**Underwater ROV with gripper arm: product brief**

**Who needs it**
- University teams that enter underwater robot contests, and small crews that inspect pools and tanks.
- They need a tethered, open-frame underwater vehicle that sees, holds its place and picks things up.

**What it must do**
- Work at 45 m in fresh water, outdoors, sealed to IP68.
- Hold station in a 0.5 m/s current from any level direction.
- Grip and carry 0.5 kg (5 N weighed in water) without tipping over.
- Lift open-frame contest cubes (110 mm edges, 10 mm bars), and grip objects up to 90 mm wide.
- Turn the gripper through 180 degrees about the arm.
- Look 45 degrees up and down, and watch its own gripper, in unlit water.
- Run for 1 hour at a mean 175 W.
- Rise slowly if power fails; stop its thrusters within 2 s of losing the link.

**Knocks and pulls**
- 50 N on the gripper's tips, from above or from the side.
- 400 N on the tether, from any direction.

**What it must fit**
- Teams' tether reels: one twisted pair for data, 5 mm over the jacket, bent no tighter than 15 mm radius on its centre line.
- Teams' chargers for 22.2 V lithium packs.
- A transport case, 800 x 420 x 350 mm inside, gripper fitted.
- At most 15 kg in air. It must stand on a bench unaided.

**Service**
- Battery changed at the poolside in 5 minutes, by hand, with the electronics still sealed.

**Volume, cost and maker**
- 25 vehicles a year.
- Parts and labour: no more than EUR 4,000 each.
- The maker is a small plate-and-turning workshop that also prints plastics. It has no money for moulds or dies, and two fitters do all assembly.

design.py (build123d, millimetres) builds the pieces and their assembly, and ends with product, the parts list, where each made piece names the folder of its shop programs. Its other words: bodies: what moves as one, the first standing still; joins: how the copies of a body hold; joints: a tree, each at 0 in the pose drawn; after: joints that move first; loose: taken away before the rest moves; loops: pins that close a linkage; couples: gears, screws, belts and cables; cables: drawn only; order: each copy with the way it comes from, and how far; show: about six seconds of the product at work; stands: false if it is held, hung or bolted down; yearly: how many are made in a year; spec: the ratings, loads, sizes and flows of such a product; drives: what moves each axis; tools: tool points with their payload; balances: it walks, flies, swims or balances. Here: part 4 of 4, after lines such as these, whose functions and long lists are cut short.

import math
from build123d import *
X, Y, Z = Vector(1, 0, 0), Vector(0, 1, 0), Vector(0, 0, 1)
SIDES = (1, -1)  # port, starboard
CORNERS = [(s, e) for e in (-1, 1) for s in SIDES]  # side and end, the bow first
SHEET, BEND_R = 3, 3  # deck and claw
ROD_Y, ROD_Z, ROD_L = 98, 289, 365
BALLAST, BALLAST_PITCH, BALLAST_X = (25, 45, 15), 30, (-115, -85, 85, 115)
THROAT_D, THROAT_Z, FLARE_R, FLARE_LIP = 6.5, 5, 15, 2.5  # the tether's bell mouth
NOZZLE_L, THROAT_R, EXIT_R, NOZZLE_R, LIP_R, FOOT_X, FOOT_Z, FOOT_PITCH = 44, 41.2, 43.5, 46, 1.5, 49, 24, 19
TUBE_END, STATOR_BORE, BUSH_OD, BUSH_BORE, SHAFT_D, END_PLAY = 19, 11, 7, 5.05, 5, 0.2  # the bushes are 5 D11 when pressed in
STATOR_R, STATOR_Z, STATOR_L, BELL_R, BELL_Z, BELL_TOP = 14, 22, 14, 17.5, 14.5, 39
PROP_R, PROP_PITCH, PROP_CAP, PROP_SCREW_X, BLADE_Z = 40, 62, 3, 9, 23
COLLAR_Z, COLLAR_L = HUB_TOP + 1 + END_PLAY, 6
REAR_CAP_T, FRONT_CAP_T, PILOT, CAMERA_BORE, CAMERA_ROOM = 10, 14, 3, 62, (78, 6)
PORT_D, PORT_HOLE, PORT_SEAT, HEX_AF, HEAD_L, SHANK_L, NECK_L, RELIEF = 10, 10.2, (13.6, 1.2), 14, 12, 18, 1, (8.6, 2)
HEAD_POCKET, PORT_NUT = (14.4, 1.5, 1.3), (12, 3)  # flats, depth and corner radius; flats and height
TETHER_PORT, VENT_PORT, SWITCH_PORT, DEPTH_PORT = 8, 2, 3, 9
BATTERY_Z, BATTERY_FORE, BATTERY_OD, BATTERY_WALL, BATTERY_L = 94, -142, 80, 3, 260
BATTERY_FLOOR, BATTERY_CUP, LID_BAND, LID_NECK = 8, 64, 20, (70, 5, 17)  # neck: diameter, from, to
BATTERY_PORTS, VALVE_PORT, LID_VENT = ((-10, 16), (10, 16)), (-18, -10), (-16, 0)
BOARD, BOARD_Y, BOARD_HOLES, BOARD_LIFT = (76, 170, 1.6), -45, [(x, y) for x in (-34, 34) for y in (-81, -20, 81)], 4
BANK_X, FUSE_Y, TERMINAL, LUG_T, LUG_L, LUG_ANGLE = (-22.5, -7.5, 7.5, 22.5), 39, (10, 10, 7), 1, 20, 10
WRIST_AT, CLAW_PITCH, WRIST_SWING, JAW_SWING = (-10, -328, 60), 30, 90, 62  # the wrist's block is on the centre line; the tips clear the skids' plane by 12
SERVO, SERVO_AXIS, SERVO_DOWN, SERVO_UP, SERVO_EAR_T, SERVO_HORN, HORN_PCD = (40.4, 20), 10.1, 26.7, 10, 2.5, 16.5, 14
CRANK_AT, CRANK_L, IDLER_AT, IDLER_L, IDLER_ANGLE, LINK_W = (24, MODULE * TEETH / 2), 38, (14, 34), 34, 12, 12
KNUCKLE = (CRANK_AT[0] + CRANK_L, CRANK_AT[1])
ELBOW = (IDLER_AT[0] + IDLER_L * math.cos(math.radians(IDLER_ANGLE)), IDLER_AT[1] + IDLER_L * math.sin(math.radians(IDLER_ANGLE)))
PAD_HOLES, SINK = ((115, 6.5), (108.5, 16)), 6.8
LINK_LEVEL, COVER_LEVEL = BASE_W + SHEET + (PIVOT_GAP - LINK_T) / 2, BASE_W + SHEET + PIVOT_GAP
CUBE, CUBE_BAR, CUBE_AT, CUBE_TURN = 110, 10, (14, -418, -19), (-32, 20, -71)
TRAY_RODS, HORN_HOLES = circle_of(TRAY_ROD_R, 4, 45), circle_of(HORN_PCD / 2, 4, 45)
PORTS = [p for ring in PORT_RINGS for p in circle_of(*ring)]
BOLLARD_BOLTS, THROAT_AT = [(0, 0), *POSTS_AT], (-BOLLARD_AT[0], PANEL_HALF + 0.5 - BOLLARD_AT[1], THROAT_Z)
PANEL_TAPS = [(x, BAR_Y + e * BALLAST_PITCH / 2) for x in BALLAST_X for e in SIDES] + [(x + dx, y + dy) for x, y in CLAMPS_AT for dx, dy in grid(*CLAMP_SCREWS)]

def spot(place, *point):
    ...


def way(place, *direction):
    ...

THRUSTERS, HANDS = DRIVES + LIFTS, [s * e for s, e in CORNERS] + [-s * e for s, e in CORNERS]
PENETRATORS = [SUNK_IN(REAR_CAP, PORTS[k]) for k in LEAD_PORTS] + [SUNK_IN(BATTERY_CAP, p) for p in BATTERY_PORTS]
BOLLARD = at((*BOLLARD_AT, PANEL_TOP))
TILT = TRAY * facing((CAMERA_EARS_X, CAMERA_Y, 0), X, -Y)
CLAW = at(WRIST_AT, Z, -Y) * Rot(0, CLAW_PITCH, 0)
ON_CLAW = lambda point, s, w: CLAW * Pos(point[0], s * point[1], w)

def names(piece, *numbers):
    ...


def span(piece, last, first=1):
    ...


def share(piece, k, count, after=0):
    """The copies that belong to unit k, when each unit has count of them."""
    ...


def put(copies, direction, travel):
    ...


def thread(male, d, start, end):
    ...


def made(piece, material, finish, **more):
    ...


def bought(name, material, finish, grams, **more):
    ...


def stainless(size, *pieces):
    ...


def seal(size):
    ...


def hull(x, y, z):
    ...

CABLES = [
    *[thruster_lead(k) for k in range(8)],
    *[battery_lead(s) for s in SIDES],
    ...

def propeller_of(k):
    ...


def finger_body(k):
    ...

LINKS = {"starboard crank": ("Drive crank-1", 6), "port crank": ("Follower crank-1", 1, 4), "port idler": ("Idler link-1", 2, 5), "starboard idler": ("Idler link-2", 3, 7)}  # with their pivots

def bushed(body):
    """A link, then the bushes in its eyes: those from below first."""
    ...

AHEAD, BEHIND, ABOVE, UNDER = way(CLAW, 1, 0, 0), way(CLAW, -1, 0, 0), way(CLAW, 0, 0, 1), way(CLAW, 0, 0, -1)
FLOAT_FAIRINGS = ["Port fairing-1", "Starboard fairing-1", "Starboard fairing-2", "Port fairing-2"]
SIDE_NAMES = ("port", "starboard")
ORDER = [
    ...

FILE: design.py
    {"put": ["Bottom panel-1"]}, put([*span("Ballast", len(BALLAST_X)), *span("Lead clamp", 2), "Tether bollard-1"], Z, 10), put(span("Bar screw", len(PANEL_TAPS)), Z, 30),

    put(span("Bollard screw", 3), Z, 50), put(span("Bollard washer", 3), -Z, 14), put(span("Bollard nut", 3), -Z, 14),
    put(["@lamp 2"], Z, 10), put(span("Lamp screw", 4, 3), -Z, 20), put(["@claw"], Z, 20), put(span("Mount screw", 4), Z, 28),
    put(span("Mount washer", 4), -Z, 10), put(span("Mount nut", 4), -Z, 10), put(["@battery"], Z, 30), put(span("Saddle screw", 4), -Z, 35),
    *[step for k, s in enumerate(SIDES) for step in (
        put(f"Side plate-{k + 1}", s * X, 15), put(share("Panel screw", k, 4), s * X, 35),
        {"group": f"{SIDE_NAMES[k]} prong", "steps": [{"put": [f"Prong block-{k + 1}"]}, put(f"Prong screw-{k + 1}", Y, 55), put(("Red prong-1", "Blue prong-1")[k], -Y, 32)]},
        put([f"@{SIDE_NAMES[k]} prong"], -Y, 40), put(share("Block screw", k, 2), s * X, 38), put(share("Block nut", k, 2), -s * X, 12),
        put([f"@{SIDE_NAMES[k]} deck"], Z, 210), put(share("Deck screw", k, 6), s * X, 24), put(share("Deck nut", k, 6), -s * X, 9), put(f"Deck foam-{k + 1}", -Z, 20))],
    put(["@lamp 1"], -Y, 45), put(span("Lamp screw", 2), X, 20),
    *[step for k, (s, e) in enumerate(CORNERS) for step in (
        put([f"@thruster {k + 5}"], Z, 120), put(share("Lift thruster screw", k, 4), s * X, 20), put([f"@float {k + 1}"], Z, 90), put(share("Fairing screw", k, 2), s * X, 20))],
    put("Housing cradle-1", Z, 90), put(["@tray"], Z, 160), put(span("Cradle screw", 4), Z, 24),
    put("Cap seal-2", Y, 4), put(["@rear cap"], Y, 16), put(span("Cap screw", 16, 9), Y, 20), put(span("Cable lug", 2), Z, 8), put(span("Lug screw", 2), Z, 12),
    put(["@front end"], -Y, 410), put("Lead guide-1", -Z, 8), put("Guide screw-1", -Z, 34),
    put(span("Rod washer", 4), Z, 20), put(span("Rod nut", 4), Z, 20), put(span("Cross rod", 2), X, ROD_L),  # the inner nuts are run along the rod as it goes through
    *[step for k, s in enumerate(SIDES) for step in (put(names("Rod washer", 5 + k, 7 + k), s * X, 10), put(names("Rod lock nut", 1 + k, 3 + k), s * X, 10))],
    {"put": ["Lead splice-1"], "in_place": "threaded"}, {"put": [*span("Cable tie", 2), "Lead loop-1"], "in_place": "tied"},
    put(["@pack"], Y, BATTERY_L), put("Battery plug-1", Y, 40), put(["@battery lid"], Y, 34), *[put(f"Lid screw-{k + 1}", s * X, 20) for k, s in enumerate(SIDES)],
    put("Cube-1", AHEAD, 90),  # picked up with the jaws open
]

AL, SHEET_AL, BLACK_AL, BLACK = "aluminium 6061-T6", "aluminium 5052-H32", "#1c1e23 anodised aluminium", "black plastic"
MOTOR = "flooded brushless outrunner motor 2814, 170 rpm/V, 22.2 V, 12 A, coated, vented bell, sensorless"
SERVO_NAME = "waterproof digital servo standard 65 g, oil-filled for 100 m, steel gears 373:1, potentiometer, 180 deg, 7.4 V, 3.2 N m, falls back to a third when stalled, with disc horn"
TILT_NAME = "hobby servo micro 13 g, metal gears, potentiometer, 5 V, 0.18 N m, with horn"
PACK_NAME = "lithium-ion battery 6S2P of 21700 cells, 22.2 V 10 Ah, 120 A, with protection, thermistor, XT90 socket and seven-wire balance lead with JST XH plug"
SHANK = [thread(True, PORT_D, (0, 0, -NECK_L - RELIEF[1]), (0, 0, -SHANK_L))]
VENT_THREAD = lambda p, depth: [thread(False, PORT_D, (*p, PORT_SEAT[1]), (*p, depth))]
RPM = 3000

product = {
    "name": "Underwater ROV with claw gripper",
    "yearly": 25,
    "pieces": {
        **made("Bottom panel", "HDPE", BLACK), **made("Side plate", "HDPE", BLACK), **made("Deck plate", SHEET_AL, "aluminium"),
        **made("Port fairing", "ASA", "#e8841a plastic"), **made("Starboard fairing", "ASA", "#e8841a plastic"),
        **made("Foam block", "foam", "#5a3410 plastic"), **made("Deck foam", "foam", BLACK),  # rigid closed-cell buoyancy foam, 160 kg/m3
        **made("Ballast", "stainless steel 316", "stainless steel"), **made("Lead clamp", "PA12", BLACK), **made("Lead guide", "PA12", BLACK),
        **made("Tether bollard", "PA12", BLACK), **made("Lamp clamp", "PA12", BLACK), **made("Prong block", AL, BLACK_AL),
        "Red prong": {"folder": "prong", "material": "acetal (POM)", "finish": "#c0282a plastic"}, "Blue prong": {"folder": "prong", "material": "acetal (POM)", "finish": "#2a62b0 plastic"},
        **made("Thruster nozzle", "PA12", BLACK), **made("Thruster hanger", "PA12", BLACK), **made("Motor base", "PA12", BLACK), **made("Nose cone", "PA12", BLACK),
        **made("Right propeller", "PA12", BLACK), **made("Left propeller", "PA12", BLACK),
        **made("Main tube", AL, BLACK_AL), **made("End flange", AL, "#3f78c0 anodised aluminium"), **made("Front cap", AL, BLACK_AL),
        **made("Rear cap", AL, BLACK_AL, threads=VENT_THREAD(PORTS[VENT_PORT], REAR_CAP_T + PILOT)), **made("Dome", "acrylic", "clear"), **made("Dome ring", AL, BLACK_AL),
        **made("Penetrator", AL, BLACK_AL, threads=SHANK), **made("Vent plug", AL, BLACK_AL, threads=SHANK), **made("Housing cradle", "HDPE", BLACK),
        **made("Battery tube", AL, BLACK_AL), **made("Battery cap", AL, BLACK_AL), **made("Battery lid", AL, BLACK_AL, threads=VENT_THREAD(LID_VENT, BATTERY_FLOOR)),
        **made("Pack stop", "PA12", BLACK), **made("Pack grip", "PA12", BLACK), **made("Battery saddle", "HDPE", BLACK),
        **made("Tray ring", "acetal (POM)", BLACK), **made("Tray rod", AL, "aluminium"), **made("Lower shelf", SHEET_AL, "aluminium"), **made("Upper shelf", SHEET_AL, "aluminium"),
        **made("Power board", "FR4", "green plastic"), **made("Camera bracket", "PA12", BLACK), **made("Camera cradle", "PA12", BLACK),
        **made("Claw mount", SHEET_AL, BLACK_AL), **made("Wrist block", "acetal (POM)", BLACK), **made("Wrist hub", AL, BLACK_AL),
        **made("Claw base", SHEET_AL, BLACK_AL), **made("Claw cover", SHEET_AL, BLACK_AL),
        **made("Drive crank", AL, BLACK_AL), **made("Follower crank", AL, BLACK_AL), **made("Idler link", AL, BLACK_AL), **made("Finger plate", SHEET_AL, BLACK_AL),
        **made("Finger back plate", SHEET_AL, BLACK_AL), **made("Finger pad", "rubber EPDM", "black rubber"),
        **made("Pivot bush", "stainless steel 316", "stainless steel"), **made("Crank trunnion", AL, BLACK_AL), **made("Trunnion bush", "acetal (POM)", BLACK),
        "Thruster stator": bought(MOTOR, "electrical steel and copper, epoxy coated", "dark green paint", 52),
        "Thruster rotor": bought(MOTOR, "stainless steel 316", "dark grey paint", 62, threads=[thread(False, 3, (s * PROP_SCREW_X, 0, BELL_Z), (s * PROP_SCREW_X, 0, TUBE_END - 1 - END_PLAY)) for s in SIDES]),
        "Motor bush": bought("flanged plain bush 5 x 7 x 5, flange 11, plastic, for running under water", "acetal (POM) with PTFE", "dark grey plastic", 0.22),
        "Eye bush": bought("flanged plain bush 6 x 8 x 4, flange 12, plastic, for running under water", "acetal (POM) with PTFE", "dark grey plastic", 0.22),
        "Shaft collar": bought("shaft collar DIN 705 A 5", "stainless steel 316", "stainless steel", 2.6, threads=[thread(False, 3, (5, 0, COLLAR_L / 2), (SHAFT_D / 2, 0, COLLAR_L / 2))]),
        "Servo case": bought(SERVO_NAME, "pa6, glass-filled", BLACK, 60),
        "Servo output": bought(SERVO_NAME, AL, BLACK_AL, 5, threads=[thread(False, 3, (*p, SERVO_HORN), (*p, SERVO_HORN - 3)) for p in HORN_HOLES]),
        "Tilt servo case": bought(TILT_NAME, "pa6, glass-filled", BLACK, 12.7), "Tilt servo output": bought(TILT_NAME, "pom", "white plastic", 1.1),
        "Camera": bought("USB camera module 1080p, 120 deg lens, 5 V 1 W", "FR4", BLACK, 9),
        "Computer": bought("single-board computer 85 x 56, 5 V 5 W", "FR4", "green plastic", 46),
        "Autopilot": bought("autopilot controller board in its case, with gyro, accelerometer and compass, 5 V 1 W", "ABS", "dark grey plastic", 32),
        "Tether modem": bought("two-wire Ethernet modem, 5 V 2 W", "FR4", "blue plastic", 28),
        "Speed controller": bought("brushless speed controller, reversing, 7 to 26 V, 30 A", "FR4", "blue plastic", 16),
        "Leak probe": bought("leak probe with sponge tip", "ABS", "white plastic", 2), "Desiccant bag": bought("silica gel bag 15 g", "paper", "white plastic", 15),
        "Battery": bought(PACK_NAME, "lithium-ion", "blue plastic", 930), "Balance plug": bought(PACK_NAME, "pa66", "white plastic", 1),
        "Battery plug": bought("XT90 plug, keyed, two poles, 90 A, 120 A peak", "PA6", "yellow plastic", 7.5), "Cable tie": bought("black nylon cable tie 4.8 x 370, 220 N, closed to 85", "pa66", BLACK, 2.48),
        "Lead loop": bought("black nylon cable tie 4.8 x 200, 220 N", "pa66", BLACK, 1.3),
        "Battery terminal": bought("board screw terminal M5, 10 x 10, nine pins, 85 A, 120 A peak", "brass, tinned", "stainless steel", 5.5, threads=[thread(False, 5, (0, 0, TERMINAL[2]), (0, 0, 0.5))]),
        "Cable lug": bought("tube cable lug M5 for 6 mm2, crimped", "copper, tinned", "stainless steel", 3),
        "Network plug": bought("RJ45 plug of a flat patch lead", "PC", "grey plastic", 1.5), "USB plug": bought("USB-A plug, moulded on its lead", "PVC", BLACK, 5),
        "Port nut": bought("thin panel nut M10 x 1, hexagon 12, 3 thick", "brass", "brass", 1.2, threads=[thread(False, PORT_D, (0, 0, 0), (0, 0, PORT_NUT[1]))]),
        "Lid screw": bought("knurled thumb screw M5 x 16, with collar, head 20 x 11.5", "stainless steel 316", "stainless steel", 17, threads=[thread(True, 5, (0, 0, 0), (0, 0, -16))]),
        "Relief valve": bought("pressure relief valve M10 x 1, vents outward at 0.5 bar", AL, "aluminium", 8, threads=SHANK),
        "Lamp": bought("subsea LED lamp 1200 lm, 10 to 28 V 15 W, dimmed by a servo pulse and dark without one, with thermal cut-back, sealed to 300 m", AL, BLACK_AL, 100),
        "Main switch": bought("sealed rotary stop switch M10 x 1, 28 V 5 A", AL, "red paint", 14, threads=SHANK),
        "Depth sensor": bought("absolute pressure sensor 30 bar, I2C, M10 x 1", AL, "red paint", 10, threads=SHANK),
        "Potting seal": bought("marine polyurethane potting compound", "polyurethane rubber", "black rubber", 0.6),
        "Motor potting": bought("marine polyurethane potting compound", "polyurethane rubber", "black rubber", 0.7),
        "Lead splice": bought("potted in-line splice sleeve", "PVC", "#2a9ad8 plastic", 2),
        "Cube": bought("contest cube, open frame", "PLA", "#b0282c plastic", 153, prop=True),
        "Tube seal": seal("102x2.5"), "Battery seal": seal("71x2.5"), "Cap seal": seal("88x2"), "Dome seal": seal("68x2"), "Port seal": seal("10x1.5"),
        "Servo washer": bought("thick washer DIN 7349, 3.2 x 9 x 1", "stainless steel 316", "stainless steel", 0.44),
        "Servo spacer": bought("aluminium round spacer M3 x 14, plain, outside 6", AL, BLACK_AL, 0.8),
        "Nozzle insert": {"bought": "INSERT M3x5"}, "Clamp insert": {"bought": "INSERT M3x5"}, "Hanger insert": {"bought": "INSERT M3x5"},
        "Fairing insert": {"bought": "INSERT M4x6"}, "Saddle insert": {"bought": "INSERT M5x7"},
        **stainless("CLINCH M4", "Cradle nut"), **stainless("STANDOFF M3x6", "Board standoff"), **stainless("STANDOFF M2.5x8", "Module standoff"),
        # Machine screws that have no lock nut are bought with a nylon locking patch, which harms no plastic
        **stainless("ISO7380 M3x6", "Hub screw", "Board screw"), **stainless("ISO7380 M3x8", "Hanger screw"), **stainless("ISO7380 M4x14", "Wrist block screw"),
        **stainless("ISO7380 M3x10", "Drive thruster screw", "Tray screw", "Wrist servo screw", "Wrist hub screw"), **stainless("ISO7380 M3x12", "Pinch screw", "Bracket screw"),
        **stainless("ISO7380 M3x14", "Crank pivot screw"), **stainless("ISO7380 M3x16", "Lamp screw", "Lift thruster screw"), **stainless("ISO7380 M3x18", "Crank horn screw"),
        **stainless("ISO7380 M3x20", "Claw servo screw"), **stainless("ISO10642 M3x14", "Pivot screw"), **stainless("ISO7380 M4x16", "Fairing screw", "Cradle screw"),
        **stainless("ISO7380 M4x20", "Deck screw"), **stainless("ISO7380 M4x25", "Bar screw", "Mount screw"), **stainless("ISO7380 M4x35", "Block screw"),
        **stainless("ISO7380 M5x6", "Lug screw"), **stainless("ISO7380 M5x16", "Battery screw"), **stainless("ISO7380 M5x30", "Panel screw", "Saddle screw"), **stainless("ISO7380 M5x45", "Bollard screw"),
        **stainless("ISO4762 M2.5x6", "Module screw"), **stainless("ISO4762 M3x4", "Wrist horn screw"), **stainless("ISO4762 M3x16", "Cap screw", "Dome screw"),
        **stainless("ISO4762 M5x30", "Guide screw"), **stainless("ISO4762 M6x45", "Prong screw"),
        **stainless("ISO4026 M3x3", "Collar screw"), **stainless("ROD M3x16", "Tray stud"), **stainless(f"ROD M5x{ROD_L}", "Cross rod"),
        **stainless("TAPPING 2.2x9.5", "Nose screw", "Nozzle screw", "Tilt servo screw"), **stainless("TAPPING 2.2x6.5", "Tilt horn screw", "Camera screw"),
        **stainless("ISO10511 M3", "Bracket nut"), **stainless("ISO10511 M4", "Deck nut", "Block nut", "Mount nut"), **stainless("ISO7040 M5", "Rod lock nut", "Bollard nut"),
        **stainless("ISO4032 M5", "Rod nut"), **stainless("ISO7089 M4", "Mount washer", "Wrist block washer"), **stainless("ISO7089 M5", "Rod washer", "Bollard washer"),
    },
    "bodies": {
        "frame": ["Bottom panel-1"],
        **{f"propeller {k + 1}": [f"Thruster rotor-{k + 1}", propeller_of(k), f"Shaft collar-{k + 1}", f"Collar screw-{k + 1}", *share("Hub screw", k, 2)] for k in range(8)},
        "camera": ["Tilt servo output-1", "Camera cradle-1", "Camera-1", *span("Tilt horn screw", 2), *span("Camera screw", 2)],
        "claw": ["Claw base-1", "Wrist hub-1", "Servo output-1", "Servo case-2", "Claw cover-1", *span("Crank pivot screw", 3), *span("Wrist horn screw", 4), *span("Wrist hub screw", 4),
                 *span("Servo spacer", 4), *span("Claw servo screw", 4), *span("Servo washer", 8, 5), *span("Pivot bush", 3), *span("Trunnion bush", 2)],
        "starboard crank": [*bushed("starboard crank"), "Servo output-2", *span("Crank trunnion", 2), *span("Crank horn screw", 4)],
        **{body: bushed(body) for body in list(LINKS)[1:]},
        **{f"{side} finger": finger_body(k) for k, side in enumerate(SIDE_NAMES)},
        "cube": ["Cube-1"],
    },
    "joins": [
        *[[f"Thruster stator-{n}", f"Motor base-{n}", "glue"] for n in range(1, 9)],
        *[[bush, f"Motor base-{k + 1}", "press"] for k in range(8) for bush in share("Motor bush", k, 2)],
        *[[f"Motor potting-{n}", f"Motor base-{n}", "glue"] for n in range(1, 9)],
        *[[bush, link, "press"] for link, *bushes in map(bushed, LINKS) for bush in bushes],
        ["Trunnion bush-1", "Claw base-1", "press"], ["Trunnion bush-2", "Claw cover-1", "press"],
        # The inserts are knurled, and melted in with a hot tip
        *[[insert, f"Thruster nozzle-{k + 1}", "press"] for k in range(8) for insert in share("Nozzle insert", k, 4)],
        *[[insert, f"Thruster hanger-{k + 1}", "press"] for k in range(4) for insert in share("Hanger insert", k, 4)],
        *[[insert, f"Battery saddle-{k + 1}", "press"] for k in range(2) for insert in share("Saddle insert", k, 2)],
        *[[insert, FLOAT_FAIRINGS[k], "press"] for k in range(4) for insert in share("Fairing insert", k, 2)],
        *[[insert, f"Lamp clamp-{k + 1}", "press"] for k in range(2) for insert in share("Clamp insert", k, 3)],
        # The O-rings are greased and only squeezed; screws hold the ends of both tubes
        *[[ring, seat, "press"] for k in range(2) for ring in share("Tube seal", k, 2) for seat in (f"End flange-{k + 1}", "Main tube-1")],
        *[[ring, seat, "press"] for k, end in enumerate(("Battery cap-1", "Battery lid-1")) for ring in share("Battery seal", k, 2) for seat in (end, "Battery tube-1")],
        # Nuts and standoffs are clinched: the sheet flows into their undercut
        *[[f"Cradle nut-{k + 1}", f"Deck plate-{k % 2 + 1}", "press"] for k in range(4)],
        *[[post, "Upper shelf-1", "press"] for post in span("Board standoff", len(BOARD_HOLES))], *[[post, "Lower shelf-1", "press"] for post in span("Module standoff", 8)],
        # Plugs are held by their sprung contacts or their latch, and pulled by hand
        ["Battery plug-1", "Battery-1", "press"], *[[plug, "Computer-1", "press"] for plug in ("Network plug-1", *span("USB plug", 2))], ["Network plug-2", "Tether modem-1", "press"],
        *[[terminal, "Power board-1", "solder"] for terminal in span("Battery terminal", 2)],
        *[[f"Deck foam-{n}", f"Deck plate-{n}", "glue"] for n in (1, 2)],
        *[[tie, "Battery tube-1", "tie"] for tie in span("Cable tie", 2)], ["Lead loop-1", "Bottom panel-1", "tie"],
        *[[f"Lamp-{n}", f"Lamp clamp-{n}", "clamp"] for n in (1, 2)],
        # Stuck with double-sided tape: heat-conducting under the speed controllers, foam under the autopilot
        *[[part, "Upper shelf-1", "glue"] for part in span("Speed controller", 8)], *[[part, "Lower shelf-1", "glue"] for part in ("Autopilot-1", "Desiccant bag-1")],
        ["Leak probe-1", "Autopilot-1", "glue"],
        *[[f"Potting seal-{n + 1}", f"Penetrator-{n + 1}", "glue"] for n in range(len(PENETRATORS))],
        # Stop and grip are bonded to the pack, and slide out of the tube with it
        *[[holder, "Battery-1", "glue"] for holder in ("Pack stop-1", "Pack grip-1")],
        # The pocket's walls pinch the balance plug, which is pulled out by hand to charge
        ["Balance plug-1", "Pack grip-1", "press"],
    ],
    "joints": [
        *[{"name": f"thruster {k + 1}", "type": "hinge", "on": "frame", "moves": f"propeller {k + 1}", "at": spot(p, 0, 0, FOOT_Z), "axis": way(p, 0, 0, 1)} for k, p in enumerate(THRUSTERS)],
        {"name": "camera tilt", "type": "hinge", "on": "frame", "moves": "camera", "at": spot(TILT, 0, 0, 0), "axis": [1, 0, 0], "range": [-45, 45]},
        {"name": "wrist roll", "type": "hinge", "on": "frame", "moves": "claw", "at": spot(CLAW, 0, 0, 0), "axis": AHEAD, "range": [-WRIST_SWING, WRIST_SWING]},
        {"name": "jaws", "type": "hinge", "on": "claw", "moves": "starboard crank", "at": spot(ON_CLAW(CRANK_AT, -1, LINK_LEVEL), 0, 0, 0), "axis": UNDER, "range": [0, JAW_SWING]},
        {"name": "port crank", "type": "hinge", "on": "claw", "moves": "port crank", "at": spot(ON_CLAW(CRANK_AT, 1, LINK_LEVEL), 0, 0, 0), "axis": UNDER},
        *[{"name": f"{side} idler", "type": "hinge", "on": "claw", "moves": f"{side} idler", "at": spot(ON_CLAW(IDLER_AT, s, LINK_LEVEL), 0, 0, 0), "axis": UNDER} for side, s in zip(SIDE_NAMES, SIDES)],
        *[{"name": f"{side} finger", "type": "hinge", "on": f"{side} crank", "moves": f"{side} finger", "at": spot(ON_CLAW(KNUCKLE, s, LINK_LEVEL), 0, 0, 0), "axis": UNDER} for side, s in zip(SIDE_NAMES, SIDES)],
        # The cube has no guide: the closed fingers hook round one bar, and it leaves when they open
        {"name": "cube", "type": "slide", "on": "claw", "moves": "cube", "at": list(hull(*CUBE_AT)), "axis": AHEAD, "range": [0, 120], "after": {"jaws": JAW_SWING}, "loose": True},
    ],
    "couples": [{"follows": "port crank", "drive": "jaws", "ratio": -1, "between": ["Follower crank-1", "Drive crank-1"]}],
    "loops": [{"between": [f"{side} finger", f"{side} idler"], "at": spot(ON_CLAW(ELBOW, s, LINK_LEVEL), 0, 0, 0), "axis": UNDER} for side, s in zip(SIDE_NAMES, SIDES)],
    "drives": [
        *[{"joint": f"thruster {n}", "by": [f"Thruster stator-{n}", f"Thruster rotor-{n}"], "rated": 0.25, "peak": 0.55, "speed": 6 * RPM} for n in range(1, 9)],
        {"joint": "camera tilt", "by": ["Tilt servo case-1", "Tilt servo output-1"], "rated": 0.06, "peak": 0.18, "speed": 300},
        {"joint": "wrist roll", "by": ["Servo case-1", "Servo output-1"], "rated": 1.1, "peak": 3.2, "speed": 300},
        {"joint": "jaws", "by": ["Servo case-2", "Servo output-2"], "rated": 1.1, "peak": 3.2, "speed": 300},
    ],
    "tools": [{"on": "Finger pad-1", "at": spot(CLAW, PAD_HOLES[0][0], 0, LINK_LEVEL), "payload_kg": 0.5}],
    "balances": True,
    "stands": False,  # the water holds it up while it works; on a bench it stands on its skids, with the claw clear
    "cables": CABLES,
    "order": ORDER,
    "show": [
        {"move": {**{f"thruster {k + 1}": 720 * HANDS[k] for k in range(8)}, "camera tilt": 40}, "seconds": 1.5, "steady": True},
        {"move": {"jaws": JAW_SWING}, "seconds": 0.8}, {"move": {"cube": 45}, "seconds": 0.6}, {"move": {"cube": 0}, "seconds": 0.6}, {"move": {"jaws": 0}, "seconds": 0.8},
        {"move": {**{f"thruster {k + 1}": 1440 * HANDS[k] for k in range(8)}, "wrist roll": -90, "camera tilt": -20}, "seconds": 1.5},
        {"move": {**{f"thruster {k + 1}": 2160 * HANDS[k] for k in range(8)}, "wrist roll": 0, "camera tilt": 0}, "seconds": 1.2},
    ],
    # Power: 39 W for lamps and electronics, and a third of the time four thrusters at their rating; four fifths of the pack last an hour.
    "spec": {"grams": 12000, "depth_m": 45, "volts": 22.2, "watts": 175, "run_hours": 1, "ip": 68, "use": "wet, outdoor", "rpm": RPM,
             "loads": [*[{"on": plate, "newtons": 50, "way": UNDER, "at": spot(ON_CLAW(PAD_HOLES[0], s, COVER_LEVEL + SHEET), 0, 0, 0)} for plate, s in (("Finger plate-1", 1), ("Finger back plate-2", -1))],
                       {"on": "Finger plate-1", "newtons": 50, "way": [-1, 0, 0], "at": spot(ON_CLAW(PAD_HOLES[0], 1, COVER_LEVEL + SHEET), 0, 0, 0)},
                       {"on": "Tether bollard-1", "newtons": 400, "way": [0, 1, 0]},
                       *[{"on": "Tether bollard-1", "newtons": 400, "way": list(pull), "at": spot(BOLLARD, *(Vector(THROAT_AT) + Y * FLARE_R + pull * (THROAT_D / 2 + FLARE_R)))} for pull in (Z, X)]]},
}
